Hello,

We build mobile crushers, drill rigs and conveyors, and we want a steel crawler track chassis to put under them: a left and a right track unit, each with its own drive. We need 30 pairs a year.

Our frames differ, so we don't want a centre frame. We lower each machine onto the units from above and weld it on. The seats must be plain weldable steel, level within 3 mm and no higher than 1.25 m above ground. The machine weighs up to 48 t, and while it is being set down one seat on each side may carry that side's whole share. Our frames hold the track centres 3.2 m apart or more.

The loaded machine must climb and hold a 20 degree slope, turn on the spot on ground with a friction of 0.5, and reach 2.4 km/h on the level. Ground pressure may be 0.12 MPa at most. A unit may be 6.8 m long. The pair may weigh 15 t and must travel side by side on a low loader, within 3 m of width.

Each side gets 150 L/min of oil at 300 bar. Our hoses end in studs to ISO 9974-1: two working lines M33 x 2, a drain M22 x 1.5 and a control line M14 x 1.5.

The work is in quarries, in mud and among loose stones that get into the tracks. Our fitters must be able to open a track in the yard without a press, and buy new shoes from the ordinary spares trade.

Price matters, but so does life: think of a middle-class product. The maker is a steel fabricator with a machine shop. It has no mill that takes a 6 m frame, and forgings and castings are bought in.

Regards

---

**What the ground and the slope ask**

The machine is 48 t and I allow 12 t for the pair, so 60 t or 589 kN stands on the tracks. A 20 degree slope pulls back with 589 × sin 20° = 201 kN. Rolling resistance, taken as 0.08 of the force square to the slope, adds 44 kN. One seat may see 24 t, or 235 kN.

1. **Shoes 600 mm wide.** The chain lies flat over about 4.61 m. The pressure is 589,000 / (2 × 600 × 4,610) = 0.106 MPa. With 500 mm shoes it would be 0.128 MPa, over the limit. I take bought triple-grouser shoes for 203 mm pitch chain, which the spares trade stocks.

2. **A two-speed hydraulic drive.** A bought drive has a piston motor of 180 or 110 cm³, a 64.8:1 planetary gearbox and a brake.
   - Slow: 180 cm³ at 300 bar gives 860 N m, and 55.7 kN m at the sprocket; the drive is rated at 55 kN m. On a pitch radius of 344 mm that is 160 kN a side, 320 kN in all, against 245 kN needed.
   - Fast: 150 L/min turns the sprocket at 21 rpm. Each turn moves 10.5 links, so the speed is 2.7 km/h.
   - A fixed 110 cm³ motor would pull only 198 kN and stall on the slope. A fixed 180 cm³ motor would reach only 1.6 km/h.
   - The 900 N m brake holds 900 × 64.8 / 0.344 = 169 kN a side.

**Carrying a machine over a moving chain**

3. **Portals instead of side brackets.** A bracket on the inboard side must clear the shoe, so its load acts at least 300 mm off the chain's middle. That twists each unit with 235 × 0.3 = 71 kN m, which every customer's frame would have to hold. Five portals per unit bridge the upper run and load the beam centrally. Their legs clear the shoes by 48 mm a side, and the roof clears the grousers by about 120 mm.

4. **The portal roof is a closed box.** With 235 kN at the middle of a 696 mm span, the moment is at most 235 × 0.696 / 4 = 41 kN m. The 15.9 mm top and three 58 mm webs alone would see about 640 MPa. Two 12.7 mm soffits between the webs raise the second moment of area to 7.6 million mm⁴, and the stress falls to 41 × 10⁶ × 42 / (7.6 × 10⁶) = 227 MPa in S355.

5. **Ribbed legs.** Turning on the spot puts 0.5 × 294 kN × 4.61 m / 4 = 170 kN m on each unit. The end portals take about 34 kN of it sideways, 17 kN a leg. A bare 19 mm leg would bend at about 395 MPa; three ribs behind it bring that to about 54 MPa.

**Frame without a large mill**

6. **A welded box beam of S355 plate.** It is 430 mm wide over its sides and 342 mm high. At 30 pairs a year, laser-cut plates on a jig need no dies. The roller strips are drilled and tapped on the welded beam, and 22 mm holes in the roller collars allow for their position.

7. **A separate drive mount.** The 31.75 mm drive plate and the rolled 25.4 mm band are welded together, then faced, bored to 300 H8 and drilled. Only then do they go onto the beam, so no 6 m frame needs a boring mill. The band's legs land in line with the beam's top and roller strip, and a web carries the drive plate's line on behind the end plate. With a 19 mm band, a turn with the sprocket against a kerb may bring the root of the lower leg to about 350 MPa, and S355 this thick yields from 345 MPa. At 25.4 mm the section modulus against sideways bending grows from 0.351 to 0.451 million mm³, and the stress falls to 350 × 0.351 / 0.451 = 273 MPa. Even if all of it were plain pull, the 12 % of added area would bring it to 313 MPa. The gussets that lead the legs' load on behind the end plate are as thick as the band.

**Stones, mud and wear**

8. **Chain.** The links are forged, since each hand is needed 3,780 times a year. Their rails are hardened. Pins of 44 mm see 160,000 / (2 × 1,520) = 53 MPa in shear. Polyurethane seals keep the grease in. Two joints per chain have push-fit master pins with a head and a circlip, so that the chain opens without a press.

9. **Rollers.** Twelve bottom rollers a side carry 589 / 24 = 24.5 kN each. They are forged halves welded together, on bronze bushes in oil behind metal face seals. Three small carrier rollers hold up the upper run, with 30 mm for mud under their flanges.

10. **Idler and recoil.** If the drive stalls in reverse, both runs pull on the idler with 2 × 160 = 320 kN. It must stand still then, but yield to a stone. One coil of 64 mm wire gives only 242 kN of preload. A second coil of 37 mm wire inside it brings the preload to 325 kN, rising to 384 kN after 50 mm of recoil.

11. **Grease sets the tension.** A 125 mm plunger pushes the idler out. At stall the grease stands at 320,000 / 12,270 = 26 MPa, or 260 bar. The valve faces a window in the beam's outboard side. The spring's bay is open below, so that mud drops out, and a hood covers it above.

**Oil lines**

12. **Hoses end at a port block.** Four hoses run from the motor through the open shroud to a block on the end plate, which takes the pull of the customer's lines. The working hoses are spiral hose for 350 bar. Each hose bows outboard, because it shortens under pressure.

**Making**

- Frame plates: laser or flame cut, MAG welded, blasted and painted.
- Strips, guards, stands and port block: sawn from rolled bar or angle.
- Sprocket, idler and roller collars: sand cast, then machined.
- Links and roller halves: forged, then machined and hardened.
- Shafts, pins, bushes and bushings: sawn or turned from bar or tube; running faces of steel are hardened and ground.
- Bought: drives, shoes, seals, hoses and fasteners. The two recoil springs are hot coiled.

**Assembly and service**

1. Weld the beam round its floor and partitions, and close it with the outboard side.
2. Add the machined drive mount, carrier stands, hood and portals. Blast and paint.
3. Build the rollers on the bench, fill them with oil and bolt them under the beam. Fit the carrier rollers.
4. Compress the springs in a press and lock their nut. Slide idler and tensioner into the fork as one.
5. Bolt in the drive, then the sprocket. Screw the hoses into the motor first and the port block second; bolt the block down last.
6. Wrap one strand of chain round the sprocket, thread the other through the portals, and close them with the master pins. Bolt on the guards and pump up the tensioner.

**Check against the brief**

- 48 t, one seat taking a side's share: met at the portal roof, 227 of 355 MPa. The beam under the last two portals, where it is open below, is to be tested. The rollers nearest such a seat take far more than 24.5 kN, which is still to be calculated.
- Climb 20 degrees: to be tested. In the slow gear, drive and chain must keep 77 % of the ideal pull. The fast gear can't do it.
- Hold 20 degrees: met, 339 kN of braking against 201 kN.
- Turn on the spot at 3.2 m: to be tested. The drives give 160 × 3.2 = 512 kN m against 339 kN m of friction and 75 kN m of rolling resistance. The rest must cover losses and the earth that the grousers push. If it doesn't, the units need a drive rated for more than 55 kN m, and heavier recoil springs with more preload. At the 1.65 m delivery spacing the drives give only 264 kN m and can't do it.
- 2.4 km/h: met if the drive leaks less than a tenth of its oil; without leakage it is 2.7 km/h.
- Ground pressure: met, 0.106 of 0.12 MPa with the load spread evenly.
- Length: met, 6.17 m, or 6.22 m when a worn chain lets the idler out, of 6.8 m. Seat height: met, 1.125 of 1.25 m.
- Delivery width: met, 2.64 of 3 m.
- 15 t: to be tested. I reckon with 12 t; adding up the groups gives nearer 13 t, which adds under 2 % to the loads above.
- Seats level within 3 mm: to be tested after welding. They are plain S355 without holes: met.
- Oil ports: met at the port block, with two M33 x 2, one M22 x 1.5 and one M14 x 1.5.
- Opening without a press, shoes from the trade: met, with 0.03 mm of play on the master pins and the usual bolt pattern of 203 mm chain.
- Price: not costed.
- Life in mud and among stones: not shown. Wear of chain and rollers needs a field trial. A stone over 120 mm on the upper run can jam under a portal; deflectors ahead of the end portals are needed and aren't in the model yet.

Weak spots, all of them still open:

- In a turn with the sprocket against a kerb, the notch at the root of the drive mount's lower leg may reach between 273 and 313 MPa, an estimate, against a yield of 345 MPa. It must be strain-gauged before release, and its roots are welded right through. If the mount tears on a slope, the other brake's 169 kN is less than the 201 kN of pull, so its fatigue life must be worked out too.
- The recoil preload exceeds the stall load by under 2 %, with a shear modulus of 81.5 GPa for the spring steel, so it must be measured before release, and the springs shimmed if it falls short.
- The springs are highly stressed on the stop, about 710 to 730 MPa before the curvature factor, so they are shot peened and preset. With that factor, about 1.4, they see some 1,000 MPa; how many recoils they last has to be calculated before they are ordered.
- The hoses have little slack and must be crimped on a length jig.

design.py (build123d, millimetres) builds the pieces and their assembly, and ends with product, the parts list, where each made piece names the folder of its shop programs. Its other words: bodies: what moves as one, the first standing still; joins: how the copies of a body hold; joints: a tree, each at 0 in the pose drawn; flexible: thin and springy; stops: copies that meet at the end of a range; loops: pins that close a linkage; couples: gears, screws, belts and cables; rolls: how it runs on the floor; springs: their two ends; cables: drawn only; order: each copy with the way it comes from, and how far; show: about six seconds of the product at work; along: threaded on before the wire is fixed; carries: the load of its use; yearly: how many are made in a year; spec: the ratings, loads, sizes and flows of such a product; drives: what moves each axis; tools: tool points with their payload. Part 1 of 3:

FILE: design.py
import math
from collections import namedtuple
from functools import cache

from build123d import *


# Two mirrored track units. In each, x runs outboard from the middle of the chain and y from the sprocket to the idler.
# They stand side by side as delivered. The host sets the working gauge: 3200 or more to skid 60 t round on ground of friction 0.5.
GAUGE = 1650
SIDES = (1, -1)
HANDS = ("right", "left")

# Stock plate
THIN, MEDIUM, THICK, HEAVY, STOUT, SLAB = 12.7, 15.88, 19.05, 25.4, 31.75, 38.1
PRESS, PLAY, END_PLAY = 0.09, 0.08, 0.3
FORGE_DRAFT, CAST_DRAFT = 3.5, 2
M20_HOLE, M12_HOLE, M8_HOLE, M12_SINK = 22, 13.5, 9, (20, 13)

# Chain: the bushing lies at y = 0, the pin at y = PITCH, the shoe toward +z
PITCH, LINKS = 203, 63
SHOE_SEAT, RAIL = 52, 64
PIN_D, PIN_LENGTH, PIN_CHAMFER, PIN_DIMPLE = 44, 238, 2, 10
BUSHING_D, BUSHING_BORE = 66, 44.5
LINK_INSIDE, LINK_JOINT, LINK_OUTSIDE, LINK_BOSS = 51, (83, 85), 108, 117
LINK_WAIST = (73, 93)  # inner face beside the pin, outer face beside the bushing
LINK_CRANK = (86, 118)
BUSHING_EYE, PIN_EYE, BOSS_D = 46, 39, 72
EYE_RAKE = 35  # the bushing's eye falls back toward the rail, clear of the nut before it
HORN = (51, 62)  # room for the next link's eye, on the shoe's and on the rail's side
HORN_ROOT = 8  # radius where each cheek ends on the other, beside the nut windows
LINK_STOCK = 3
SHOE_BOLTS = ((69.2, 66), (89.2, 138.2))  # 138.4 and 178.4 by 72.2, the bolt pattern of 203 mm chain
SHOE_HOLE, SHOE_BOLT_LENGTH = 20.5, 55
WINDOW_WIDTH, NUT_SEAT, WINDOW_CROWN, WINDOW_CORNER, WINDOW_ARCH = 36, 28, -22, 6, 16
NUT_SIZE, NUT_HEIGHT = 27, 18
COUNTERBORE_D, LAND_D, LAND_DEPTH = 67.5, 52, 4  # the bushing enters the outer link and thrusts on a land inside the seal
SEAL_BORE, SEAL_D, SEAL_POCKET, SEAL_FREE = 50.5, 62, 9.5, 7.5  # the seal is stretched over the land
MASTERS = (6, 33)  # the links whose bushings are the master joints, one by each wheel
MASTER_PLAY, MASTER_HEAD, MASTER_GROOVE, MASTER_TIP = 0.03, (56, 5), (41.5, 1.85), 3.8  # groove to DIN 471
WRAP, BACK_BEND = 35.5, 12  # how far a joint of the free chain bends

# Shoe
SHOE_WIDTH, SHOE_PLATE, SHOE_HEEL = 600, 11, 5
GROUSERS, GROUSER_HEIGHT, GROUSER_ROOT, GROUSER_TIP = (22, 101, 176), 26, 22, 14
LIP_RADII, LIP_ANGLE, LIP_ROOT = (41, 50.5), 39, 182
LIP_RELIEF = 7  # degrees that the lip's round runs on behind the pin, for the next shoe's heel when the chain bends back
MUD_SLOTS = ((72, 32), (106, 36))
NOTCH_X, NOTCH_WIDTH, NOTCH_Y, NOTCH_CORNER = 70, 58, 187, 9.5

# Wheels
TEETH, SPROCKET_Z, SPROCKET_PHASE = 21, 458, 5
TIP_R, SEAT_R, FLANK_ANGLE, TOOTH_WIDTH = 358, 33.4, 30, 70
SPROCKET_RIM_R, SPROCKET_WEB, SPROCKET_FACE, SPROCKET_FACE_D = 282, 36, 30, 468
SPROCKET_BORE, SPROCKET_PCD, SPROCKET_SCREWS = 370, 420, 20
CLAMP_HOLE, CLAMPS, SPROCKET_CLAMP_R, IDLER_CLAMP_R, DRIVE_CLAMP_R = 9, 8, 256, 165, 216
IDLER_Y, IDLER_Z = 5303.5, 473  # where the tensioner sets it for 63 links and 25 of sag
IDLER_R, IDLER_WIDTH, IDLER_RIM, RIDGE_R, RIDGE_WIDTH = 280, 200, 22, 302, 88
IDLER_WEB, IDLER_HUB_D, IDLER_HUB = 26, 164, 234
ROLLERS = [680 + 370 * k for k in range(12)]
ROLLER_D, ROLLER_FLANGE_D, ROLLER_WAIST_D, ROLLER_WIDTH = 160, 190, 132, 252
# Diameters of shaft, bush, thrust face, face seal and cross pin; the bush's length; diameter and half length of the oil room
Bearing = namedtuple("Bearing", "shaft bush nose seal pin length room")
ROLLER_BEARING, IDLER_BEARING = Bearing(60, 70, 88, 116, 12, 58, (84, 40)), Bearing(82, 94, 110, 138, 16, 68, (112, 20))
SHAFT_LENGTH, CROSS_PIN_D, CROSS_PIN_LENGTH, IDLER_PIN_LENGTH, CROSS_PIN_X, CROSS_SINK = 386, ROLLER_BEARING.pin, 90, 140, 174, 3
BUSH_SHRINK, CARRIER_BUSH_BORE = 0.1, 40.1  # bores are a tenth over the shaft's size, which pressing in takes back
OIL_GROOVE, OIL_POCKET = (6, 1.5), (20, 2)  # width and depth
# A metal face seal's toric rolls between a ramp of 10 degrees in the housing, behind a lip, and one of 15 on the ring
FACE_SEAL_DEPTH, FACE_GAP, SEAL_LIP, SEAL_RAMP, HOUSING_ANGLE, RING_ANGLE = 15.5, 1, (0.5, 1.5), (3.5, 12.5), 10, 15
SEAL_RING_FACE, SEAL_RING_LENGTH, SEAL_RING_ROOM, TORIC_CORD, TORIC_GAP, TORIC_AT = 3, 14, 2, 9, 7, 9
O_RING_CORD, O_GROOVE_DEPTH, O_GROOVE_WIDTH, O_GROOVE_AT = 3, 2.5, 4, 16
OIL_GAP, OIL_HOLE_D, OIL_HOLE_OUT, PLUG_D, PLUG_LENGTH, PLUG_DEPTH = 2, 7, 9, 10, 8, 14
COLLAR_TOP, COLLAR_R, COLLAR_BOSS_D, COLLAR_BOSS, COLLAR_FOOT = 47, 50, 132, 21, 48
COLLAR_LENGTH, COLLAR_EAR, COLLAR_BOLTS, SPOT_FACE = 196, 40, 74, 38
COLLAR_SEAT_STOCK, COLLAR_STOCK = 4, 3
CARRIERS, CARRIER_Z = (1735, 2490, 3245), 719
CARRIER_D, CARRIER_FLANGE_D, CARRIER_WIDTH = 110, 134, 200
CARRIER_SHAFT_D, JOURNAL_D, CARRIER_BORE, CARRIER_RECESS_D = 50, 40, 48, 72
CARRIER_SEATS, CARRIER_BUSH_LENGTH, CARRIER_BUSH_FLANGE = (-84, 64), 45, (62, 5)
THRUST_D, THRUST_THICKNESS, THRUST_PCD, THRUST_CENTRE = 60, 8, 22, 6
CAP_D, CAP_THICKNESS, CAP_SPIGOT, CAP_PCD, CAP_GROOVE_D, CAP_THREAD = 106, 8, 9, 90, 67.2, 15
STAND_WIDTH, STAND_THICKNESS, STAND_HEIGHT = 101.6, 50.8, 145

# Beam
BEAM_START, BEAM_TOP, BEAM_HALF, TOP_HALF = 511, 622, 215, 225
END_PLATE_Z, END_PLATE_X = (262, 630), (-300, 228)
SIDE_SPLICE, TOP_SPLICE, FLOOR_TOP = 3100, 2980, 375
FORK_NOSE, FORK_THROAT, FORK_HALF = 160, 440, 120
HOOD, HOOD_START, SLOT_CORNER = (279.4, 50.8), 3350, 30  # the recoil spring stands up through the top, under a rolled channel
STRIP_X, STRIP_WIDTH = 150, 88.9
GUIDE_WIDTH, GUIDE_HEIGHT, GUIDE_LENGTH, GUIDE_PLAY = 50.8, 31.75, 690, 1.5
GREASE_WINDOW, DIAPHRAGM_OPENING, SEAM_CLIP, DRAIN_HOLE = (160, 110), (160, 100), 15, 20
CROSS_TIES, CROSS_TIE = (3825, 4195, 4565), (330, 140)  # the spring's bay is open below, so that mud drops out
GUARDS, GUARD_LENGTH, GUARD_X, GUARD_LEGS = (1235, 2715, 4195), 166, 126, (101.6, 203.2)
GUARD_BOLTS, GUARD_LEAD_IN = (184, 50), 5
DRIVE_FACE, SHROUD_R = -110, 258
SHROUD_WALL = HEAVY  # the band's legs are the flanges of the drive mount, as thick as the roller strip
DRIVE_BORE, DRIVE_PCD, DRIVE_BOLTS = 300, 350, 18  # the drive's spigot and bolt ring
DRIVE_SEAT_D, DRIVE_SEAT_DEPTH, SHROUD_GUSSET, GUSSET_TOE = 396, 1.5, 170, 10

# Portals
PORTALS, PORTAL_LENGTH, PORTAL_WIDTH, PORTAL_TOP = (560, 1555, 2550, 3545, 4680), 360, 930, 1125
LEG_X, WEB_DEPTH, SHELF_X = 348, 58, 482
RIB_INSET, RIB_KNEE, RIB_FOOT_X = 14, (494, 925), 476
SOFFIT_INSET = 8

# Tensioner, measured back from the front face of the gland
TENSIONER_Z = 485
BLOCK_HEIGHT, BLOCK_WIDTH, BLOCK_NOSE, BLOCK_TAIL = 165.1, 76.2, 100, 320
YOKE_THICKNESS, YOKE_BOLT_Z, YOKE_BORE, YOKE_THREAD = 88.9, 50, 50, 36
ADJUSTMENT, RECOIL = 100, 50
PLUNGER_D, PLUNGER_LENGTH, PLUNGER_SPIGOT, ROD_PLAY = 125, 255, 35, 0.14  # the chrome takes 0.05 of the play
SEAT_D, SEAT_FLANGE, WELD_BEVEL, WELD_SPIGOT = 277, 40, 10, 10
WIPER_D, WIPER, ROD_BUSH_D, ROD_BUSH, ROD_GROOVE = 140, (4, 13), 130, (13, 73), (78, 94)  # housings to ISO 6195 B, ISO 3547 and ISO 5597
GLAND_LENGTH, GLAND_BORE, GLAND_RELIEF = 125, 125.6, (128, 20)  # the bore is relieved where the barrel's weld draws it in
BARREL_D, BARREL_BORE, BARREL_LENGTH = 177.8, 133.35, 150  # 260 bar when the drive stalls, 310 at the end of the recoil
BASE_FLANGE, BASE_LENGTH, VALVE_SEAT, VALVE_THREAD, GREASE_WAY, GREASE_WAY_R = (15, 60), 110, (30, 136), 20, 8, 52
FOOT_AT, FOOT_WIDTH, FOOT_PLAY = 200, 190, 4
STOP_TUBE_D, STOP_TUBE_BORE, TIE_BEVEL, TIE_D, TIE_PITCH, TIE_LENGTH, TIE_THREAD = 101.6, 69.85, 14, 64, 4, 215, 85
TUBE_VENT = (5, 60)  # lets the air out of the stop tube as it is welded
# Two nested coils of opposite hand, preset and shot peened. Together 1.17 kN a mm: 325 kN of preload, over twice the chain's pull, and 384 kN on the stop
Coil = namedtuple("Coil", "outside wire turns fitted free")
OUTER_SPRING, INNER_SPRING, PILOT_PLAY = Coil(320, 64, 11.5, 1010, 1283), Coil(185, 37, 20.5, 980, 1270), 3
SPRING_GRADE = "52CrMoV4 to EN 10089, hot coiled, quenched and tempered to 1600 MPa"
SEAT_PILOT, SEAT_SPIGOT, SEAT_SPIGOT_D, SEAT_BORE, BULKHEAD_BORE = 30, 25, 130, 65, 136

# Travel drive, along its axis from the middle of the chain
DRUM_D, DRUM_END, COVER_D, COVER_FACE, COVER_PCD, COVER_SCREWS, COVER_PLUGS, COVER_PLUG_R = 365, 270, 320, 285, 343, 16, 3, 105
MODULE, RING_TEETH, INPUT_SUN, OUTPUT_SUN = 3.5, 84, 10, 14  # 64.8 to 1
DRIVE_FLANGE, DRUM_FLANGE, MAIN_BEARINGS, MOTOR_BEARINGS = DRIVE_FACE + 32, -50, (-45, 25), (-216, 40)
VALVE_BLOCK, PORT_X = (216, 190, 70), -255
# Hose ends for ISO 9974-1 ports, which seal on a spot face: thread, pitch, length of thread, hexagon, hose diameter
WORK, DRAIN, PILOT = (33, 2, 18, 41, 38), (22, 1.5, 14, 27, 22), (14, 1.5, 11, 19, 14)
HOSE_END_LENGTH, ELBOW_HEIGHT, WORK_PORT_Y = 70, 40, -65
HOSE_BOW = 0.09  # each hose bows outboard by this share of its span
# Each line: its hose end, and its port above the motor's axis on the valve block and on the port block. The working lines leave the valve block's top and bottom
LINES = ((WORK, -VALVE_BLOCK[0] / 2, -85), (PILOT, 0, -25), (WORK, VALVE_BLOCK[0] / 2, 90), (DRAIN, 70, 30))
SPOT_ROOM, SPOT_DEPTH = 12, 1  # spot faces are so much wider than the hose
PORT_BAR, PORT_LENGTH, PORT_DEPTH, PORT_FACE, PORT_BOLT_X, PORT_BOLTS = 76.2, 250, 43, -302, 25, (-53, 58)

# Bought seals
SHAFT_SEAL_D = 50  # shaft diameter
SHAFT_SEAL_OD = 72  # outer diameter, of the housing's bore
SHAFT_SEAL_W = 8  # width
SHAFT_SEAL_DUST = 1  # dust lips: 0 for type A, 1 for type AS
ROD_SEAL_ID = PLUNGER_D  # rod diameter
ROD_SEAL_OD = 145  # groove diameter
ROD_SEAL_H = 15  # height of the seal
ROD_SEAL_LIP = 0.8  # how far each free lip stands into the rod and the groove

# Sizes that follow
LINK_TURN = 720 / TEETH
PITCH_R = PITCH / 2 / math.sin(math.radians(LINK_TURN / 2))
FIRST_BUSHING = SPROCKET_PHASE - 2.5 * LINK_TURN
IDLER_PITCH_R = math.hypot(IDLER_R + RAIL, PITCH / 2)
GROUND_LINE = SHOE_SEAT + SHOE_PLATE + GROUSER_HEIGHT
RAMP = math.radians(4)
BUSHING_LENGTH = 2 * (LINK_JOINT[1] + LAND_DEPTH - END_PLAY)
MASTER_BUSHING_LENGTH = BUSHING_LENGTH - 2 * LAND_DEPTH
MASTER_RING_AT = LINK_BOSS + END_PLAY
MASTER_END = MASTER_RING_AT + MASTER_GROOVE[1] + MASTER_TIP
ROLLER_Z = GROUND_LINE + RAIL + ROLLER_D / 2
COLLAR_X = ROLLER_WIDTH / 2 + FACE_GAP
BUSH_FLANGE = FACE_SEAL_DEPTH + FACE_GAP - END_PLAY
JOURNAL = (CARRIER_SEATS[0] - CARRIER_BUSH_FLANGE[1] - END_PLAY, CARRIER_SEATS[1] + CARRIER_BUSH_FLANGE[1] + END_PLAY)
CARRIER_TAIL = -CROSS_PIN_X - STAND_THICKNESS / 2
BEAM_BOTTOM = ROLLER_Z + COLLAR_TOP
BOX_START, BEAM_END = BEAM_START + SLAB, IDLER_Y + FORK_NOSE
BOX_HALF, CEILING, SIDE_FOOT = BEAM_HALF - THICK, BEAM_TOP - THICK, BEAM_BOTTOM + HEAVY
BAND_X = (END_PLATE_X[0], DRIVE_FACE + DRIVE_SEAT_DEPTH)
DRIVE_PLATE_X = BAND_X[1] - STOUT / 2
BAND_Z = (BEAM_BOTTOM, BEAM_TOP)  # its legs land in line with the roller strip and the beam's top
ROOF, SHELF_TOP = PORTAL_TOP - MEDIUM, CEILING
RIBS = (RIB_INSET, PORTAL_LENGTH / 2, PORTAL_LENGTH - RIB_INSET)
DIAPHRAGMS = [y + RIBS[2] for y in PORTALS[:3]]
BLOCK_X = IDLER_HUB / 2 + FACE_GAP
YOKE_BOLT_X = BLOCK_X + BLOCK_WIDTH / 2
YOKE_Y = IDLER_Y - BLOCK_TAIL - YOKE_THICKNESS
GLAND_Y = YOKE_Y - ADJUSTMENT
BASE_AT = GLAND_LENGTH + BARREL_LENGTH
VALVE_AT, SPRING_AT = BASE_AT + sum(BASE_FLANGE) / 2, BASE_AT + BASE_FLANGE[1]
SEAT_AT, SEAT_STEP = SPRING_AT + OUTER_SPRING.fitted, (OUTER_SPRING.fitted - INNER_SPRING.fitted) / 2
PILOTS = [(coil.outside - PILOT_PLAY) / 2 - coil.wire for coil in (OUTER_SPRING, INNER_SPRING)]
TIE_AT = SEAT_AT - SEAT_PILOT - RECOIL - SEAT_FLANGE
BULKHEAD_Y = GLAND_Y - SEAT_AT - SEAT_FLANGE - SLAB
INPUT_PLANET, OUTPUT_PLANET = (RING_TEETH - INPUT_SUN) / 2, (RING_TEETH - OUTPUT_SUN) / 2
INPUT_ORBIT, OUTPUT_ORBIT = MODULE * (INPUT_SUN + INPUT_PLANET) / 2, MODULE * (OUTPUT_SUN + OUTPUT_PLANET) / 2
RATIO = (1 + RING_TEETH / INPUT_SUN) * (1 + RING_TEETH / OUTPUT_SUN) - 1
STRIP_HOLES = sorted([(y + e * COLLAR_BOLTS - BOX_START, CROSS_PIN_X - STRIP_X) for y in ROLLERS for e in SIDES]
                     + [(y + e * GUARD_BOLTS[1] - BOX_START, GUARD_BOLTS[0] - STRIP_X) for y in GUARDS for e in SIDES])
COLLAR_OIL = tuple(e * (ROLLER_BEARING.shaft / 2 + OIL_HOLE_OUT) / math.sqrt(2) for e in SIDES)
BLOCK_OIL = (0, IDLER_BEARING.shaft / 2 + OIL_HOLE_OUT)
PORT_MIDDLE = PORT_FACE + PORT_BAR / 2
MOTOR_BACK = PORT_X + VALVE_BLOCK[2] / 2
# The valve block has two drain ports: the upper one is used, the lower plugged
VALVE_PORTS = [(end, Plane((height, VALVE_BLOCK[1] / 2, PORT_X), z_dir=(0, 1, 0))) for end, height in (LINES[1][:2], LINES[3][:2], (DRAIN, -LINES[3][1]))]
VALVE_PORTS += [(end, Plane((height, WORK_PORT_Y, PORT_X), z_dir=(height, 0, 0))) for end, height, _ in LINES[::2]]
UP = (Align.CENTER, Align.CENTER, Align.MIN)
DOWN = (Align.CENTER, Align.CENTER, Align.MAX)


def polar(radius, degrees, about=(0, 0)):
    return about[0] + radius * math.cos(math.radians(degrees)), about[1] + radius * math.sin(math.radians(degrees))


def both_ends(half):
    """A half section from the middle outward, with its mirror image before it."""
    return [(r, -z, *corner) for r, z, *corner in half[::-1] if z] + half


# Half sections of the turned pieces, as (radius, z), each from its free end inward
PIN_END = [(PIN_D / 2 - 1, PIN_LENGTH / 2), ((PIN_D + PRESS) / 2, PIN_LENGTH / 2 - PIN_CHAMFER)]
MASTER_SHANK = [(PIN_D / 2 - 1.5, MASTER_END), ((PIN_D - MASTER_PLAY) / 2, MASTER_END - 1.5), ((PIN_D - MASTER_PLAY) / 2, -LINK_BOSS), (MASTER_HEAD[0] / 2, -LINK_BOSS)]
MASTER_CROWN = [(MASTER_HEAD[0] / 2 - 3, -LINK_BOSS - MASTER_HEAD[1]), (MASTER_HEAD[0] / 2, 3 - LINK_BOSS - MASTER_HEAD[1])]
ROLLER_FLANGE = [(ROLLER_FLANGE_D / 2 - 4, ROLLER_WIDTH / 2), (ROLLER_FLANGE_D / 2, ROLLER_WIDTH / 2 - 4)]
ROLLER_TREAD = [(ROLLER_FLANGE_D / 2, LINK_OUTSIDE + 6), (ROLLER_D / 2, LINK_OUTSIDE + 2), (ROLLER_D / 2, 46), (ROLLER_WAIST_D / 2, 28)]
ROLLER_BEVEL = [(ROLLER_WAIST_D / 2, 5), (ROLLER_WAIST_D / 2 - 10, 0)]
CARRIER_TREAD = [(CARRIER_D / 2 - 2, CARRIER_WIDTH / 2), (CARRIER_D / 2, CARRIER_WIDTH / 2 - 2), (CARRIER_D / 2, LINK_INSIDE - 3), (CARRIER_FLANGE_D / 2, LINK_INSIDE - 6)]
CARRIER_BUSH_OUTSIDE = [(CARRIER_BORE / 2 - 1, -CARRIER_BUSH_LENGTH), ((CARRIER_BORE + PRESS) / 2, 2 - CARRIER_BUSH_LENGTH), ((CARRIER_BORE + PRESS) / 2, 0),
                        (CARRIER_BUSH_FLANGE[0] / 2, 0), (CARRIER_BUSH_FLANGE[0] / 2, CARRIER_BUSH_FLANGE[1])]
CARRIER_JOURNAL = [(JOURNAL_D / 2 - 1, JOURNAL[1]), ((JOURNAL_D - PLAY) / 2, JOURNAL[1] - 1), ((JOURNAL_D - PLAY) / 2, JOURNAL[0]),
                   (CARRIER_SHAFT_D / 2 - 1.5, JOURNAL[0]), ((CARRIER_SHAFT_D - PLAY / 2) / 2, JOURNAL[0] - 3.5)]
CARRIER_SHANK = [(CARRIER_SHAFT_D / 2 - 1, CARRIER_TAIL), ((CARRIER_SHAFT_D - PLAY / 2) / 2, CARRIER_TAIL + 2)]
CAP_OUTSIDE = [(CARRIER_RECESS_D / 2 - 1, -CAP_SPIGOT), ((CARRIER_RECESS_D - PLAY) / 2, 1 - CAP_SPIGOT), ((CARRIER_RECESS_D - PLAY) / 2, 0), (CAP_D / 2, 0), (CAP_D / 2, CAP_THICKNESS)]
PLUNGER_NOSE = [(YOKE_BORE / 2 - 1, -PLUNGER_SPIGOT), ((YOKE_BORE + PRESS) / 2, 2 - PLUNGER_SPIGOT), ((YOKE_BORE + PRESS) / 2, 0), (PLUNGER_D / 2 - 1, 0), ((PLUNGER_D - ROD_PLAY) / 2, 1)]
PLUNGER_TAIL = [(PLUNGER_D / 2 - 2.2, PLUNGER_LENGTH), ((PLUNGER_D - ROD_PLAY) / 2, PLUNGER_LENGTH - 6)]
GLAND_BEVEL = [(BARREL_D / 2 - WELD_BEVEL, GLAND_LENGTH), (BARREL_D / 2, GLAND_LENGTH - WELD_BEVEL)]
GLAND_BACK = [(GLAND_RELIEF[0] / 2, GLAND_LENGTH), (GLAND_RELIEF[0] / 2, GLAND_LENGTH - GLAND_RELIEF[1]), (GLAND_BORE / 2, GLAND_LENGTH - GLAND_RELIEF[1] - 2)]
GLAND_FRONT = [(WIPER_D / 2 + 1, 0), (WIPER_D / 2, 2), (WIPER_D / 2, WIPER[1]), (ROD_BUSH_D / 2 + 1, ROD_BUSH[0]), (ROD_BUSH_D / 2, ROD_BUSH[0] + 2),
               (ROD_BUSH_D / 2, ROD_BUSH[1]), (GLAND_BORE / 2, ROD_BUSH[1])]
GLAND_RIM = [(BARREL_D / 2 - 2, 0), (BARREL_D / 2, 2)]
BASE_FRONT = [(BARREL_BORE / 2 - 1.5, -WELD_SPIGOT), (BARREL_BORE / 2 - 0.25, 1 - WELD_SPIGOT), (BARREL_BORE / 2 - 0.25, 0), (BARREL_D / 2 - WELD_BEVEL, 0),
              (BARREL_D / 2, WELD_BEVEL), (BARREL_D / 2, BASE_FLANGE[0]), (SEAT_D / 2 - 2, BASE_FLANGE[0]), (SEAT_D / 2, BASE_FLANGE[0] + 2)]
TIE_STUD = [(TIE_D / 2 - 3, SEAT_FLANGE + TIE_LENGTH), (TIE_D / 2, SEAT_FLANGE + TIE_LENGTH - 3), (TIE_D / 2, SEAT_FLANGE + 2), (TIE_D / 2 + 2, SEAT_FLANGE),
            (STOP_TUBE_D / 2 - 1, SEAT_FLANGE), (STOP_TUBE_D / 2, SEAT_FLANGE - 1)]
TIE_HEAD = [(STOP_TUBE_BORE / 2 - 1.5, -WELD_SPIGOT), (STOP_TUBE_BORE / 2 - 0.25, 1 - WELD_SPIGOT), (STOP_TUBE_BORE / 2 - 0.25, 0),
            (STOP_TUBE_D / 2 - TIE_BEVEL, 0), (STOP_TUBE_D / 2, TIE_BEVEL)]
SPRING_SEATS = [(PILOTS[1], SEAT_STEP + 2), (PILOTS[1] + 1.5, SEAT_STEP), (PILOTS[0] - 1, SEAT_STEP), (PILOTS[0], SEAT_STEP - 3),
                (PILOTS[0], 2), (PILOTS[0] + 1.5, 0), (SEAT_D / 2 - 1, 0), (SEAT_D / 2, -1)]
BASE_BACK = [*((r, BASE_LENGTH - z) for r, z in TIE_HEAD), (PILOTS[1], BASE_LENGTH - TIE_BEVEL - 6), *((r, BASE_FLANGE[1] + z) for r, z in SPRING_SEATS)]
SEAT_FRONT = [(PILOTS[1] - 2, -SEAT_PILOT), (PILOTS[1], 3 - SEAT_PILOT), *((r, -z) for r, z in SPRING_SEATS)]
SEAT_BACK = [(SEAT_SPIGOT_D / 2 - 10, SEAT_FLANGE + SEAT_SPIGOT), (SEAT_SPIGOT_D / 2, SEAT_FLANGE + SEAT_SPIGOT - 14), (SEAT_SPIGOT_D / 2, SEAT_FLANGE),
             (SEAT_D / 2 - 2, SEAT_FLANGE), (SEAT_D / 2, SEAT_FLANGE - 2)]


def mouth(d, z, way, chamfer=1):
    """The chamfered mouth of a bore that opens at z toward way."""
    return [(d / 2 + chamfer, z), (d / 2, z - way * chamfer)]


def bushing_end(length):
    """The lead-in of a chain bushing, and the mouth of its bore."""
    return [(BUSHING_D / 2 - 1, length / 2), ((BUSHING_D + PRESS) / 2, length / 2 - 1.5)], mouth(BUSHING_BORE, length / 2, 1)


def shaft_end(bearing):
    """The lead-in for the O-ring."""
    return [((bearing.shaft - PLAY) / 2, SHAFT_LENGTH / 2 - 1.5), ((bearing.shaft - PLAY) / 2 - 1.5, SHAFT_LENGTH / 2)]


def bush_outside(bearing):
    seat = (bearing.bush + PRESS) / 2
    return [(bearing.bush / 2 - 1, -bearing.length), (seat, 2 - bearing.length), (seat, 0), (bearing.nose / 2, 0), (bearing.nose / 2, BUSH_FLANGE)]


def housing_ramp(bearing, depth):
    return bearing.seal / 2 - (depth - SEAL_RAMP[0]) * math.tan(math.radians(HOUSING_ANGLE))


def seal_housing(bearing):
    """Lead-in, retaining lip and ramp for a face seal's toric, as (radius, depth)."""
    lip = bearing.seal / 2 - SEAL_LIP[0]
    return [*mouth(2 * lip, 0, -1), (lip, SEAL_LIP[1]), *((housing_ramp(bearing, z), z) for z in SEAL_RAMP), (housing_ramp(bearing, SEAL_RAMP[1]), FACE_SEAL_DEPTH)]


def bush_seat(bearing, end):
    """Seal housing and bush seat in a roller or idler hub whose face lies at z = end."""
    floor = end - FACE_SEAL_DEPTH
    shoulder = floor - bearing.length - 2
    return [*((r, end - z) for r, z in seal_housing(bearing)), *mouth(bearing.bush, floor, 1), (bearing.bush / 2, shoulder), (bearing.shaft / 2 + OIL_GAP, shoulder)]


def oil_room(bearing):
    d, half = bearing.room
    return [(bearing.shaft / 2 + OIL_GAP, half + 8), (d / 2, half), (d / 2, 0)]


def carrier_recess(way):
    floor = CARRIER_SEATS[way > 0]
    return [*mouth(CARRIER_RECESS_D, way * CARRIER_WIDTH / 2, way), (CARRIER_RECESS_D / 2, floor), *mouth(CARRIER_BORE, floor, way)]


def outline(corners, plane=Plane.XY):
    """A sketch through corners (u, v) or, rounded, (u, v, radius)."""
    points = [c[:2] for c in corners]
    if sum(a[0] * b[1] - b[0] * a[1] for a, b in zip(points, points[1:] + points[:1])) < 0:
        points.reverse()
    with BuildSketch() as sketch:
        Polygon(*points, align=None)
        for u, v, radius in (c for c in corners if len(c) == 3):
            fillet(sketch.vertices().sort_by_distance((u, v, 0))[0], radius)
    return plane * sketch.sketch


def half_section(corners):
    return outline(corners, Plane.XZ)


def stepped(*steps):
    """Corners of a stepped round: (diameter, from z, to z) for each step."""
    return [(d / 2, z) for d, *ends in steps for z in ends]


def ring_section(bore, outside, z0, z1):
    return half_section(stepped((outside, z0, z1), (bore, z1, z0)))


# ---- Chain ----

def link_window(y, inset=0, plane=Plane.XY):
    half, seat, crown = WINDOW_WIDTH / 2 - inset, NUT_SEAT - inset, WINDOW_CROWN + inset
    return outline([(y - half, seat, WINDOW_CORNER - inset), (y - half, crown, WINDOW_ARCH - inset),
                    (y + half, crown, WINDOW_ARCH - inset), (y + half, seat, WINDOW_CORNER - inset)], plane)


def horn_root():
    """The fillet at a cheek's drafted end: the cheek stands toward +x and ends toward -y."""
    slope, flash, reach = math.tan(math.radians(FORGE_DRAFT)), LINK_JOINT[1] - LINK_JOINT[0], HORN_ROOT + 1
    corner = (0, -flash * slope)
    legs = [(reach, (reach - flash) * slope), (reach, reach), (-flash, reach), (-flash, -reach), (0, -reach)]
    return outline([(*corner, HORN_ROOT), *legs])


@cache
def link_forging():
    """The right link as forged: an inner and an outer cheek, drafted away from the flash between them."""
    top, rail = SHOE_SEAT + LINK_STOCK, -RAIL - LINK_STOCK
    near = [(HORN[0], top), (HORN[0], 16), (HORN[1], -4), (HORN[1], rail)]
    far = [(PITCH - y, z) for y, z in near[::-1]]
    rake = math.radians(EYE_RAKE)
    back = [(-BUSHING_EYE / math.cos(rake) - z * math.tan(rake), z, radius) for z, radius in ((BUSHING_EYE, BUSHING_EYE), (rail, 12))]
    bushing_eye = [(16, top), (4, BUSHING_EYE), *back]
    pin_eye = [(PITCH + PIN_EYE, rail, PIN_EYE), (PITCH + PIN_EYE, PIN_EYE, PIN_EYE), (LIP_ROOT + 4, PIN_EYE), (LIP_ROOT - 10, top)]
    inner, outer = (Plane.YZ.offset(x) for x in LINK_JOINT)
    slope = math.tan(math.radians(FORGE_DRAFT))
    with BuildPart() as forging:
        extrude(outline([(-y, *rest) for y, *rest in far + bushing_eye], Plane(inner.origin, (0, -1, 0), (-1, 0, 0))), LINK_JOINT[0] - LINK_INSIDE, taper=FORGE_DRAFT)
        extrude(outline(near + far, inner), LINK_JOINT[1] - LINK_JOINT[0])
        extrude(outline(near + pin_eye, outer), LINK_OUTSIDE - LINK_JOINT[1], taper=FORGE_DRAFT)
        for x, horn, turn in zip(LINK_JOINT, (near, far), (0, 180)):
            corners = [Vector(x, y, z) for y, z in horn]
            for a, b in zip(corners, corners[1:]):
                extrude(Pos(a) * Rot(0, 0, turn) * horn_root(), (b - a).length, dir=(b - a).normalized())
        # The root fillets end in the draft of rail and shoe seat
        falls = [(0, slope * LINK_JOINT[0]), *((x, 0) for x in LINK_JOINT), (LINK_BOSS, slope * (LINK_BOSS - LINK_JOINT[1]))]
        extrude(half_section([(x, rail + fall) for x, fall in falls] + [(x, top - fall) for x, fall in falls[::-1]]), 2 * PITCH, both=True, mode=Mode.INTERSECT)
        with Locations(Plane.YZ.offset(LINK_OUTSIDE) * Pos(PITCH, 0)):
            Cone(BOSS_D / 2, BOSS_D / 2 - 2, LINK_BOSS - LINK_OUTSIDE, align=UP)
        # The crank between the two eyes
        extrude(outline([(LINK_INSIDE - 1, LINK_CRANK[0]), (LINK_WAIST[0], LINK_CRANK[1]), (LINK_WAIST[0], PITCH), (LINK_INSIDE - 1, PITCH)]), 80, both=True, mode=Mode.SUBTRACT)
        extrude(outline([(LINK_OUTSIDE + 1, LINK_CRANK[1]), (LINK_WAIST[1], LINK_CRANK[0]), (LINK_WAIST[1], 0), (LINK_OUTSIDE + 1, 0)]), 80, both=True, mode=Mode.SUBTRACT)
        # Windows and eyes, sunk from both sides
        middle = sum(LINK_JOINT) / 2
        levels = [(x, LINK_STOCK - slope * abs(x - middle)) for x in (LINK_INSIDE, middle, LINK_BOSS)]
        for _, y in SHOE_BOLTS:
            loft([link_window(y, inset, Plane.YZ.offset(x)) for x, inset in levels], ruled=True, mode=Mode.SUBTRACT)
        for y, d in ((0, BUSHING_D), (PITCH, PIN_D)):
            revolve(outline([(LINK_BOSS, y), (LINK_INSIDE, y), *((x, y + d / 2 - inset) for x, inset in levels)]), Axis((0, y, 0), (1, 0, 0)), mode=Mode.SUBTRACT)
    return forging.part


@cache
def make_right_link():
    bushing_bore = [*mouth(BUSHING_D, LINK_INSIDE, -1), (BUSHING_D / 2, LINK_BOSS), (0, LINK_BOSS), (0, LINK_INSIDE)]
    land, pocket = LINK_JOINT[1] + LAND_DEPTH, LINK_JOINT[1] + SEAL_POCKET
    pin_bore = [*mouth(PIN_D, LINK_BOSS, 1), (PIN_D / 2, land), *stepped((LAND_D, land, pocket), (COUNTERBORE_D, pocket, LINK_JOINT[0]), (0, LINK_JOINT[0], LINK_BOSS))]
    with BuildPart() as link:
        add(link_forging())
        # Shoe seat and rail
        with Locations((0, 0, SHOE_SEAT)):
            Box(SHOE_WIDTH, 3 * PITCH, SHOE_SEAT + RAIL, align=DOWN, mode=Mode.INTERSECT)
        for y, bore in ((0, bushing_bore), (PITCH, pin_bore)):
            revolve(outline([(x, y + r) for r, x in bore]), Axis((0, y, 0), (1, 0, 0)), mode=Mode.SUBTRACT)
        for x, y in SHOE_BOLTS:
            extrude(link_window(y, 0, Plane.YZ), LINK_BOSS, mode=Mode.SUBTRACT)
            with Locations((x, y, 0)):
                Cylinder(SHOE_HOLE / 2, SHOE_SEAT, align=UP, mode=Mode.SUBTRACT)
    return link.part


def make_left_link():
    with BuildPart() as link:
        mirror(make_right_link(), Plane.YZ)
    return link.part


def make_chain_pin():
    end = PIN_LENGTH / 2
    with BuildPart() as pin:
        revolve(half_section(both_ends([*PIN_END[::-1], (PIN_DIMPLE / 2, end), (0, end - PIN_DIMPLE / 2)])), Axis.Z)
    return pin.part


def make_master_pin():
    """A push fit between its head and a retaining ring, so that the chain opens without a press."""
    with BuildPart() as pin:
        revolve(half_section([(0, MASTER_END), *MASTER_SHANK, *MASTER_CROWN[::-1], (0, MASTER_CROWN[0][1])]), Axis.Z)
        revolve(ring_section(MASTER_GROOVE[0], MASTER_HEAD[0], MASTER_RING_AT, MASTER_END - MASTER_TIP), Axis.Z, mode=Mode.SUBTRACT)
        with Locations((0, 0, MASTER_END)):
            Cone(0, PIN_DIMPLE / 2, PIN_DIMPLE / 2, align=DOWN, mode=Mode.SUBTRACT)
    return pin.part


def make_chain_bushing(length=BUSHING_LENGTH):
    lead_in, bore = bushing_end(length)
    with BuildPart() as bushing:
        revolve(half_section(both_ends(lead_in[::-1] + bore)), Axis.Z)
    return bushing.part


def make_master_bushing():
    """Short enough to slide in between the outer links, where two spacers stand in for its ends."""
    return make_chain_bushing(MASTER_BUSHING_LENGTH)


def make_master_spacer():
    with BuildPart() as spacer:
        Cylinder(BUSHING_D / 2, LAND_DEPTH, align=UP)
        Hole(BUSHING_BORE / 2)
    return spacer.part


def lip_arcs():
    """Three points on the under and three on the outer face of the lip, which curls round the pin under the next shoe."""
    return [[polar(r, a, (PITCH, 0)) for a in angles] for r, angles in zip(LIP_RADII, ((100, 80, 90 - LIP_ANGLE), (90 - LIP_ANGLE, 80, 90 + LIP_RELIEF)))]


def shoe_section():
    face, (under, over) = SHOE_SEAT + SHOE_PLATE, lip_arcs()
    grousers = [(y + dy / 2, z) for y in GROUSERS for dy, z in ((-GROUSER_ROOT, face), (-GROUSER_TIP, GROUND_LINE), (GROUSER_TIP, GROUND_LINE), (GROUSER_ROOT, face))]
    with BuildSketch(Plane.YZ) as section:
        with BuildLine():
            Polyline(over[-1], *grousers[::-1], (SHOE_HEEL + 1, face), (SHOE_HEEL, SHOE_SEAT), (LIP_ROOT, SHOE_SEAT), under[0])
            ThreePointArc(*under)
            Line(under[-1], over[0])
            ThreePointArc(*over)
        make_face()
        fillet([v for v in section.vertices() if abs(v.Y - GROUND_LINE) < 0.01], 2.5)
        fillet([v for v in section.vertices() if abs(v.Y - face) < 0.01 and v.X > SHOE_HEEL + 2], 5)
    return section.sketch


def make_track_shoe():
    """A length of rolled triple-grouser section, punched."""
    with BuildPart() as shoe:
        extrude(shoe_section(), SHOE_WIDTH / 2, both=True)
        with BuildSketch():
            for (x, y), slot in zip(SHOE_BOLTS, MUD_SLOTS):
                with Locations((0, y)):
                    SlotOverall(*slot)
                with Locations((x, y), (-x, y)):
                    Circle(SHOE_HOLE / 2)
            # Notches that clear the next link's eyes
            with Locations((NOTCH_X, NOTCH_Y), (-NOTCH_X, NOTCH_Y)):
                RectangleRounded(NOTCH_WIDTH, 80, NOTCH_CORNER, align=(Align.CENTER, Align.MIN))
        extrude(amount=GROUND_LINE, mode=Mode.SUBTRACT)
    return shoe.part


def make_shoe_nut():
    with BuildPart() as nut:
        Box(NUT_SIZE, NUT_SIZE, NUT_HEIGHT, align=DOWN)
        chamfer(nut.edges().filter_by(Axis.X).group_by(Axis.Z)[-1], 1.5)
        Hole(10)
    return nut.part


# ---- Wheels ----

def tooth_outline():
    """21 gaps at half the chain's pitch, one of them on -y."""
    flank = math.radians(FLANK_ANGLE)
    foot = Vector(PITCH_R - SEAT_R * math.sin(flank), SEAT_R * math.cos(flank))
    way = Vector(math.cos(flank), math.sin(flank))
    tip = foot + way * (math.sqrt(foot.dot(way) ** 2 + TIP_R ** 2 - foot.length ** 2) - foot.dot(way))
    gap = [Vector(tip.X, -tip.Y), Vector(foot.X, -foot.Y), Vector(PITCH_R - SEAT_R, 0), foot, tip]
    gaps = [[p.rotate(Axis.Z, 360 * k / TEETH - 90) for p in gap] for k in range(TEETH)]
    with BuildSketch() as teeth:
        with BuildLine():
            for this, following in zip(gaps, gaps[1:] + gaps[:1]):
                ThreePointArc(*this[1:4])
                Polyline(*this[3:], *following[:2])
        make_face()
    return teeth.sketch


@cache
def sprocket_casting():
    web, rim = SPROCKET_WEB / 2, TOOTH_WIDTH / 2
    with BuildPart() as casting:
        extrude(tooth_outline(), rim, taper=CAST_DRAFT)
        revolve(half_section([(0, 0), (SPROCKET_BORE / 2 - 5, 0), (SPROCKET_BORE / 2 - 4, web), (SPROCKET_RIM_R - 10, web, 10), (SPROCKET_RIM_R, rim), (0, rim)]), Axis.Z, mode=Mode.SUBTRACT)
        mirror(about=Plane.XY)
    return casting.part


def make_sprocket():
    face = SPROCKET_FACE / 2
    with BuildPart() as sprocket:
        add(sprocket_casting())
        revolve(half_section(both_ends([*mouth(SPROCKET_BORE, face, 1)[::-1], *stepped((SPROCKET_FACE_D, face, TOOTH_WIDTH)), (0, TOOTH_WIDTH)])), Axis.Z, mode=Mode.SUBTRACT)
        with PolarLocations(SPROCKET_PCD / 2, SPROCKET_SCREWS):
            Hole(M20_HOLE / 2)
        with PolarLocations(SPROCKET_CLAMP_R, CLAMPS):
            Hole(CLAMP_HOLE / 2)
    return sprocket.part


def idler_section(stock=0):
    """Ridge, tread, rim, web and hub, drafted from the middle plane; stock lies on the hub's faces."""
    inside, edge = IDLER_R - IDLER_RIM, IDLER_WIDTH / 2
    return [(RIDGE_R, 0), (RIDGE_R - 1, RIDGE_WIDTH / 2 - 3, 4), (IDLER_R + 0.1, RIDGE_WIDTH / 2 + 1, 3), (IDLER_R - 1, edge, 3), (inside, edge, 3),
            (inside - 10, IDLER_WEB / 2, 14), (IDLER_HUB_D / 2 + 4, IDLER_WEB / 2, 14), (IDLER_HUB_D / 2, IDLER_HUB / 2),
            *([(IDLER_HUB_D / 2 - 0.2, IDLER_HUB / 2 + stock)] if stock else [])]


def make_idler():
    with BuildPart() as idler:
        revolve(half_section(both_ends(idler_section() + bush_seat(IDLER_BEARING, IDLER_HUB / 2) + oil_room(IDLER_BEARING)[:-1])), Axis.Z)
        with PolarLocations(IDLER_CLAMP_R, CLAMPS):
            Hole(CLAMP_HOLE / 2)
    return idler.part


def make_roller_half():
    """Two halves are welded face to face in the groove that their bevels leave."""
    with BuildPart() as half:
        revolve(half_section([*(ROLLER_FLANGE + ROLLER_TREAD + ROLLER_BEVEL)[::-1], *bush_seat(ROLLER_BEARING, ROLLER_WIDTH / 2), *oil_room(ROLLER_BEARING)]), Axis.Z)
    return half.part


def make_wheel_shaft(bearing=ROLLER_BEARING):
    with BuildPart() as shaft:
        revolve(half_section(both_ends([*shaft_end(bearing), (0, SHAFT_LENGTH / 2)])), Axis.Z)
        # Countersunk, since the O-ring slides over these holes
        with Locations(*(Plane((v * bearing.shaft / 2, 0, e * CROSS_PIN_X), z_dir=(v, 0, 0)) for e in SIDES for v in SIDES)):
            CounterSinkHole(bearing.pin / 2, (bearing.pin + CROSS_SINK) / 2, bearing.shaft / 2, 90)
    return shaft.part


def make_idler_shaft():
    return make_wheel_shaft(IDLER_BEARING)


def oil_groove(shaft):
    half, floor = OIL_GROOVE[0] / 2, shaft / 2 + OIL_GROOVE[1]
    return outline([(0, -half), (floor, -half), (floor, half), (0, half)])


def make_wheel_bush(bearing=ROLLER_BEARING):
    bore = bearing.shaft + BUSH_SHRINK
    with BuildPart() as bush:
        revolve(half_section(bush_outside(bearing) + mouth(bore, BUSH_FLANGE, 1) + mouth(bore, -bearing.length, -1)[::-1]), Axis.Z)
        extrude(oil_groove(bearing.shaft), bearing.length, both=True, mode=Mode.SUBTRACT)
    return bush.part


def make_idler_bush():
    return make_wheel_bush(IDLER_BEARING)


def shaft_seat(bearing, length):
    """What is cut into a collar or slide block from its inner face: the shaft's bore with its O-ring groove, and the face seal's housing."""
    d, near, far = bearing.shaft, O_GROOVE_AT - O_GROOVE_WIDTH / 2, O_GROOVE_AT + O_GROOVE_WIDTH / 2
    bore = [(0, 0), *mouth(d, 0, -1), (d / 2, near), *stepped((d + 2 * O_GROOVE_DEPTH, near, far), (d, far, length)), (0, length)]
    return [*half_section(bore).faces(), *half_section(seal_housing(bearing) + stepped((bearing.nose, FACE_SEAL_DEPTH, 0))).faces()]


def tapped(d, pitch, thread, drilled, plane):
    """Half section of a blind tapped hole that goes down from the plane's origin."""
    core = (d - pitch) / 2
    return plane * half_section([(0, 0), (d / 2, 0), (d / 2, -thread), (core, -thread), (core, -drilled), (0, -drilled - 0.6 * core)])


def normal(plane):
    return Axis(plane.origin, plane.z_dir)


@cache
def collar_casting():
    """z runs outward along the shaft and y up to the beam."""
    top, ear, half = COLLAR_TOP + COLLAR_SEAT_STOCK, COLLAR_TOP - COLLAR_EAR - COLLAR_STOCK, COLLAR_LENGTH / 2
    side = [(half, top, 4), (half, ear, 4), (COLLAR_R, ear, 3), (COLLAR_R, -COLLAR_R, COLLAR_R - 1)]
    with BuildPart() as casting:
        with Locations((0, 0, COLLAR_BOSS)):
            Cone(COLLAR_BOSS_D / 2 - 1, COLLAR_BOSS_D / 2, COLLAR_BOSS + COLLAR_STOCK, align=DOWN)
        extrude(outline(side + [(-x, *rest) for x, *rest in side[::-1]], Plane.XY.offset(COLLAR_BOSS)), COLLAR_FOOT, taper=CAST_DRAFT)
    return casting.part


def make_roller_collar():
    length, line = COLLAR_BOSS + COLLAR_FOOT, CROSS_PIN_X - COLLAR_X
    plug = Plane((*COLLAR_OIL, length))
    with BuildPart() as collar:
        add(collar_casting())
        split(bisect_by=Plane.XY)
        # The face that lies under the beam
        with Locations((0, COLLAR_TOP, COLLAR_BOSS)):
            Box(2 * COLLAR_LENGTH, COLLAR_TOP, length, align=(Align.CENTER, Align.MIN, Align.MIN), mode=Mode.SUBTRACT)
        revolve(shaft_seat(ROLLER_BEARING, length), Axis.Z, mode=Mode.SUBTRACT)
        with Locations(Plane.XZ * Pos(0, line)):
            Hole(CROSS_PIN_D / 2)
        with Locations(*(Plane.XZ * Pos(e * COLLAR_BOLTS, line, COLLAR_EAR - COLLAR_TOP) for e in SIDES)):
            Hole(M20_HOLE / 2)
            Cylinder(SPOT_FACE / 2, 10, align=UP, mode=Mode.SUBTRACT)
        revolve(tapped(PLUG_D, 1, PLUG_LENGTH + 2, PLUG_DEPTH, plug), normal(plug), mode=Mode.SUBTRACT)
        with Locations(COLLAR_OIL):
            Hole(OIL_HOLE_D / 2)
            Cylinder(OIL_POCKET[0] / 2, OIL_POCKET[1], align=UP, mode=Mode.SUBTRACT)
    return collar.part


def make_carrier_shell():
    with BuildPart() as shell:
        revolve(half_section(both_ends(CARRIER_TREAD[::-1]) + carrier_recess(1) + carrier_recess(-1)[::-1]), Axis.Z)
        for k in range(4):
            hole = Plane((*polar(CAP_PCD / 2, 90 * k), CARRIER_WIDTH / 2))
            revolve(tapped(8, 1.25, CAP_THREAD, CAP_THREAD + 4, hole), normal(hole), mode=Mode.SUBTRACT)
    return shell.part


def make_carrier_shaft():
    with BuildPart() as shaft:
        revolve(half_section([(0, JOURNAL[1]), *CARRIER_JOURNAL, *CARRIER_SHANK[::-1], (0, CARRIER_TAIL)]), Axis.Z)
        for k in range(3):
            hole = Plane((*polar(THRUST_PCD / 2, 120 * k), JOURNAL[1]))
            revolve(tapped(8, 1.25, CAP_THREAD, CAP_THREAD + 4, hole), normal(hole), mode=Mode.SUBTRACT)
        with Locations(Plane.XZ * Pos(0, -CROSS_PIN_X)):
            Hole(CROSS_PIN_D / 2)
    return shaft.part


def make_carrier_bush():
    with BuildPart() as bush:
        revolve(half_section(CARRIER_BUSH_OUTSIDE + mouth(CARRIER_BUSH_BORE, CARRIER_BUSH_FLANGE[1], 1) + mouth(CARRIER_BUSH_BORE, -CARRIER_BUSH_LENGTH, -1)[::-1]), Axis.Z)
        extrude(oil_groove(JOURNAL_D), CARRIER_BUSH_LENGTH, both=True, mode=Mode.SUBTRACT)
    return bush.part


def make_thrust_plate():
    with BuildPart() as plate:
        Cylinder(THRUST_D / 2, THRUST_THICKNESS, align=UP)
        Hole(THRUST_CENTRE / 2)
        with PolarLocations(THRUST_PCD / 2, 3):
            Hole(M8_HOLE / 2)
    return plate.part


def make_carrier_cap():
    with BuildPart() as cap:
        revolve(half_section(CAP_OUTSIDE + stepped((PLUG_D, CAP_THICKNESS, -CAP_SPIGOT))), Axis.Z)
        revolve(ring_section(CAP_GROOVE_D, CAP_D, (-CAP_SPIGOT - O_GROOVE_WIDTH) / 2, (O_GROOVE_WIDTH - CAP_SPIGOT) / 2), Axis.Z, mode=Mode.SUBTRACT)
        with PolarLocations(CAP_PCD / 2, 4):
            Hole(M8_HOLE / 2)
    return cap.part


def make_carrier_stand():
    with BuildPart() as stand:
        with Locations((0, BEAM_TOP - CARRIER_Z + STAND_HEIGHT / 2)):
            Box(STAND_WIDTH, STAND_HEIGHT, STAND_THICKNESS)
        with Locations((0, 0, STAND_THICKNESS / 2)):
            CounterSinkHole(CARRIER_SHAFT_D / 2, CARRIER_SHAFT_D / 2 + 1, counter_sink_angle=90)
        with Locations(Plane.YZ):
            Hole(CROSS_PIN_D / 2)
    return stand.part

# ---- Tensioner ----

def make_slide_block():
    plug = Plane((*BLOCK_OIL, BLOCK_WIDTH))
    with BuildPart() as block:
        with Locations((0, (BLOCK_NOSE - BLOCK_TAIL) / 2)):
            Box(BLOCK_HEIGHT, BLOCK_NOSE + BLOCK_TAIL, BLOCK_WIDTH, align=UP)
        revolve(shaft_seat(IDLER_BEARING, BLOCK_WIDTH), Axis.Z, mode=Mode.SUBTRACT)
        with Locations(Plane.YZ * Pos(0, CROSS_PIN_X - BLOCK_X)):
            Hole(IDLER_BEARING.pin / 2)
        revolve(tapped(PLUG_D, 1, PLUG_LENGTH + 2, PLUG_DEPTH, plug), normal(plug), mode=Mode.SUBTRACT)
        with Locations(BLOCK_OIL):
            Hole(OIL_HOLE_D / 2)
            Cylinder(OIL_POCKET[0] / 2, OIL_POCKET[1], align=UP, mode=Mode.SUBTRACT)
        for e in SIDES:
            hole = Plane((e * YOKE_BOLT_Z, -BLOCK_TAIL, BLOCK_WIDTH / 2), z_dir=(0, -1, 0))
            revolve(tapped(20, 2.5, YOKE_THREAD, YOKE_THREAD + 8, hole), normal(hole), mode=Mode.SUBTRACT)
    return block.part


def make_yoke():
    with BuildPart() as yoke:
        Box(SHAFT_LENGTH, BLOCK_HEIGHT, YOKE_THICKNESS, align=DOWN)
        with Locations((0, TENSIONER_Z - IDLER_Z)):
            CounterSinkHole(YOKE_BORE / 2, YOKE_BORE / 2 + 1, counter_sink_angle=90)
        with GridLocations(2 * YOKE_BOLT_X, 2 * YOKE_BOLT_Z, 2, 2):
            Hole(M20_HOLE / 2)
    return yoke.part


def make_plunger():
    with BuildPart() as plunger:
        revolve(half_section([(0, -PLUNGER_SPIGOT), *PLUNGER_NOSE, *PLUNGER_TAIL[::-1], (0, PLUNGER_LENGTH)]), Axis.Z)
    return plunger.part


def make_gland():
    with BuildPart() as gland:
        revolve(half_section(GLAND_BEVEL + GLAND_RIM[::-1] + GLAND_FRONT + GLAND_BACK[::-1]), Axis.Z)
        revolve(ring_section(0, ROD_SEAL_OD, *ROD_GROOVE), Axis.Z, mode=Mode.SUBTRACT)
    return gland.part


def make_grease_barrel():
    with BuildPart() as barrel:
        Cylinder(BARREL_D / 2, BARREL_LENGTH, align=UP)
        Hole(BARREL_BORE / 2)
    return barrel.part


def make_cylinder_base():
    """The cylinder's bottom and the spring's front seat. The valve screws into its rim, facing the window in the beam."""
    port = Plane((VALVE_SEAT[1], 0, VALVE_AT - BASE_AT), z_dir=(1, 0, 0))
    with BuildPart() as base:
        revolve(half_section([(0, -WELD_SPIGOT), *BASE_FRONT, *BASE_BACK[::-1], (0, BASE_LENGTH + WELD_SPIGOT)]), Axis.Z)
        revolve(tapped(16, 1.5, VALVE_THREAD, VALVE_THREAD + 4, port), normal(port), mode=Mode.SUBTRACT)
        with Locations(port):
            Cylinder(VALVE_SEAT[0] / 2, 10, align=UP, mode=Mode.SUBTRACT)
            Hole(GREASE_WAY / 2, VALVE_SEAT[1] - GREASE_WAY_R + GREASE_WAY)
        with Locations(Plane((GREASE_WAY_R, 0, -WELD_SPIGOT), z_dir=(0, 0, -1))):
            Hole(GREASE_WAY / 2 + 1, WELD_SPIGOT + port.origin.Z + GREASE_WAY)
    return base.part


def make_cylinder_foot():
    """A saddle under the barrel. It rides over a cross tie and keeps the valve turned to the window."""
    sole = SIDE_FOOT + THIN + FOOT_PLAY - TENSIONER_Z
    side = [(FOOT_WIDTH / 2, sole, 6), (FOOT_WIDTH / 2, -BARREL_D / 3)]
    with BuildPart() as foot:
        extrude(outline(side + [(-x, *rest) for x, *rest in side[::-1]]), THICK / 2, both=True)
        Cylinder(BARREL_D / 2, THICK, mode=Mode.SUBTRACT)
    return foot.part


def make_stop_tube():
    with BuildPart() as tube:
        Cylinder(STOP_TUBE_D / 2, TIE_AT - BASE_AT - BASE_LENGTH, align=UP)
        Hole(STOP_TUBE_BORE / 2)
        with Locations(Plane.XZ * Pos(0, TUBE_VENT[1])):
            Cylinder(TUBE_VENT[0] / 2, STOP_TUBE_D, align=UP, mode=Mode.SUBTRACT)
    return tube.part


def make_tie_rod():
    with BuildPart() as rod:
        revolve(half_section([(0, SEAT_FLANGE + TIE_LENGTH), *TIE_STUD, *TIE_HEAD[::-1], (0, -WELD_SPIGOT)]), Axis.Z)
    return rod.part


def make_spring_seat():
    with BuildPart() as seat:
        revolve(half_section(SEAT_FRONT + SEAT_BACK[::-1] + mouth(SEAT_BORE, SEAT_FLANGE + SEAT_SPIGOT, 1) + mouth(SEAT_BORE, -SEAT_PILOT, -1, 2)[::-1]), Axis.Z)
    return seat.part


def make_recoil_spring(coil=OUTER_SPRING):
    # The tube that its coils fill, between closed and ground ends
    with BuildPart() as spring:
        Cylinder(coil.outside / 2, coil.fitted, align=UP)
        Hole(coil.outside / 2 - coil.wire)
    return spring.part


def make_inner_recoil_spring():
    return make_recoil_spring(INNER_SPRING)


# ---- Frame: each plate lies about its own middle plane ----

def make_roller_strip():
    with BuildPart() as strip:
        Box(BEAM_END - BOX_START, STRIP_WIDTH, HEAVY, align=(Align.MIN, Align.MIN, Align.CENTER))
        with Locations(*STRIP_HOLES):
            Hole(10)
    return strip.part


def make_beam_side():
    with BuildPart() as side:
        Box(SIDE_SPLICE - BOX_START, CEILING - SIDE_FOOT, THICK, align=(Align.MIN, Align.MIN, Align.CENTER))
    return side.part


def make_fork_side():
    with BuildPart() as side:
        with BuildSketch():
            Rectangle(BEAM_END - SIDE_SPLICE, CEILING - SIDE_FOOT, align=Align.MIN)
            with Locations((GLAND_Y - VALVE_AT - SIDE_SPLICE, TENSIONER_Z - SIDE_FOOT)):
                SlotOverall(*GREASE_WINDOW, mode=Mode.SUBTRACT)
        extrude(amount=THICK / 2, both=True)
    return side.part


def make_beam_top():
    with BuildPart() as top:
        Box(TOP_SPLICE - BOX_START, 2 * TOP_HALF, THICK, align=(Align.MIN, Align.CENTER, Align.CENTER))
    return top.part


def make_fork_top():
    with BuildPart() as top:
        with BuildSketch():
            Rectangle(BEAM_END - TOP_SPLICE, 2 * TOP_HALF, align=(Align.MIN, Align.CENTER))
            with Locations((BULKHEAD_Y + SLAB - THIN - TOP_SPLICE, 0)):
                RectangleRounded(BEAM_END, 2 * FORK_HALF, SLOT_CORNER, align=(Align.MIN, Align.CENTER), mode=Mode.SUBTRACT)
        extrude(amount=THICK / 2, both=True)
    return top.part


def make_spring_hood():
    """A length of channel, with its back at y = 0. It keeps the upper run's dirt off the springs and gives back the section that the slot takes."""
    width, height = HOOD
    with BuildPart() as hood:
        with BuildSketch():
            Rectangle(width, height, align=(Align.CENTER, Align.MIN))
            with Locations((0, THIN)):
                Rectangle(width - 2 * THIN, height, align=(Align.CENTER, Align.MIN), mode=Mode.SUBTRACT)
        extrude(amount=IDLER_Y - FORK_THROAT - HOOD_START)
    return hood.part


def make_hood_end():
    with BuildPart() as end:
        Box(*HOOD, THIN)
    return end.part


def make_beam_floor():
    with BuildPart() as floor:
        Box(BULKHEAD_Y - BOX_START, 2 * BOX_HALF, THIN, align=(Align.MIN, Align.CENTER, Align.CENTER))
        with Locations(*((y - BOX_START + 3 * e * DRAIN_HOLE, 0) for y in DIAPHRAGMS for e in SIDES)):
            Hole(DRAIN_HOLE / 2)
    return floor.part


def make_cross_tie():
    with BuildPart() as tie:
        Box(*CROSS_TIE, THIN)
    return tie.part


def partition(foot, middle):
    """The inside of the box from foot up, about the height middle, with its corners clipped to pass the long seams."""
    with BuildSketch() as sketch:
        with Locations((0, foot - middle)):
            Rectangle(2 * BOX_HALF, CEILING - foot, align=(Align.CENTER, Align.MIN))
        chamfer(sketch.vertices(), SEAM_CLIP)
    return sketch.sketch


def make_diaphragm():
    with BuildPart() as diaphragm:
        extrude(partition(FLOOR_TOP, (FLOOR_TOP + CEILING) / 2), THIN / 2, both=True)
        with BuildSketch():
            RectangleRounded(*DIAPHRAGM_OPENING, 25)
        extrude(amount=THIN, both=True, mode=Mode.SUBTRACT)
    return diaphragm.part


def make_bulkhead():
    with BuildPart() as bulkhead:
        extrude(partition(SIDE_FOOT, TENSIONER_Z), SLAB / 2, both=True)
        Hole(BULKHEAD_BORE / 2)
    return bulkhead.part


def make_backing_web():
    """Carries the drive plate on behind the end plate, to the first diaphragm."""
    with BuildPart() as web:
        Box(DIAPHRAGMS[0] - THIN / 2 - BOX_START, CEILING - FLOOR_TOP, HEAVY, align=(Align.MIN, Align.MIN, Align.CENTER))
    return web.part


def make_end_plate():
    (inboard, outboard), (bottom, top) = END_PLATE_X, (z - SPROCKET_Z for z in END_PLATE_Z)
    with BuildPart() as plate:
        extrude(outline([(inboard, bottom), (outboard, bottom, 6), (outboard, top, 6), (inboard, top)]), SLAB / 2, both=True)
        with Locations(*((PORT_MIDDLE + PORT_BOLT_X, z) for z in PORT_BOLTS)):
            Hole(6)
    return plate.part
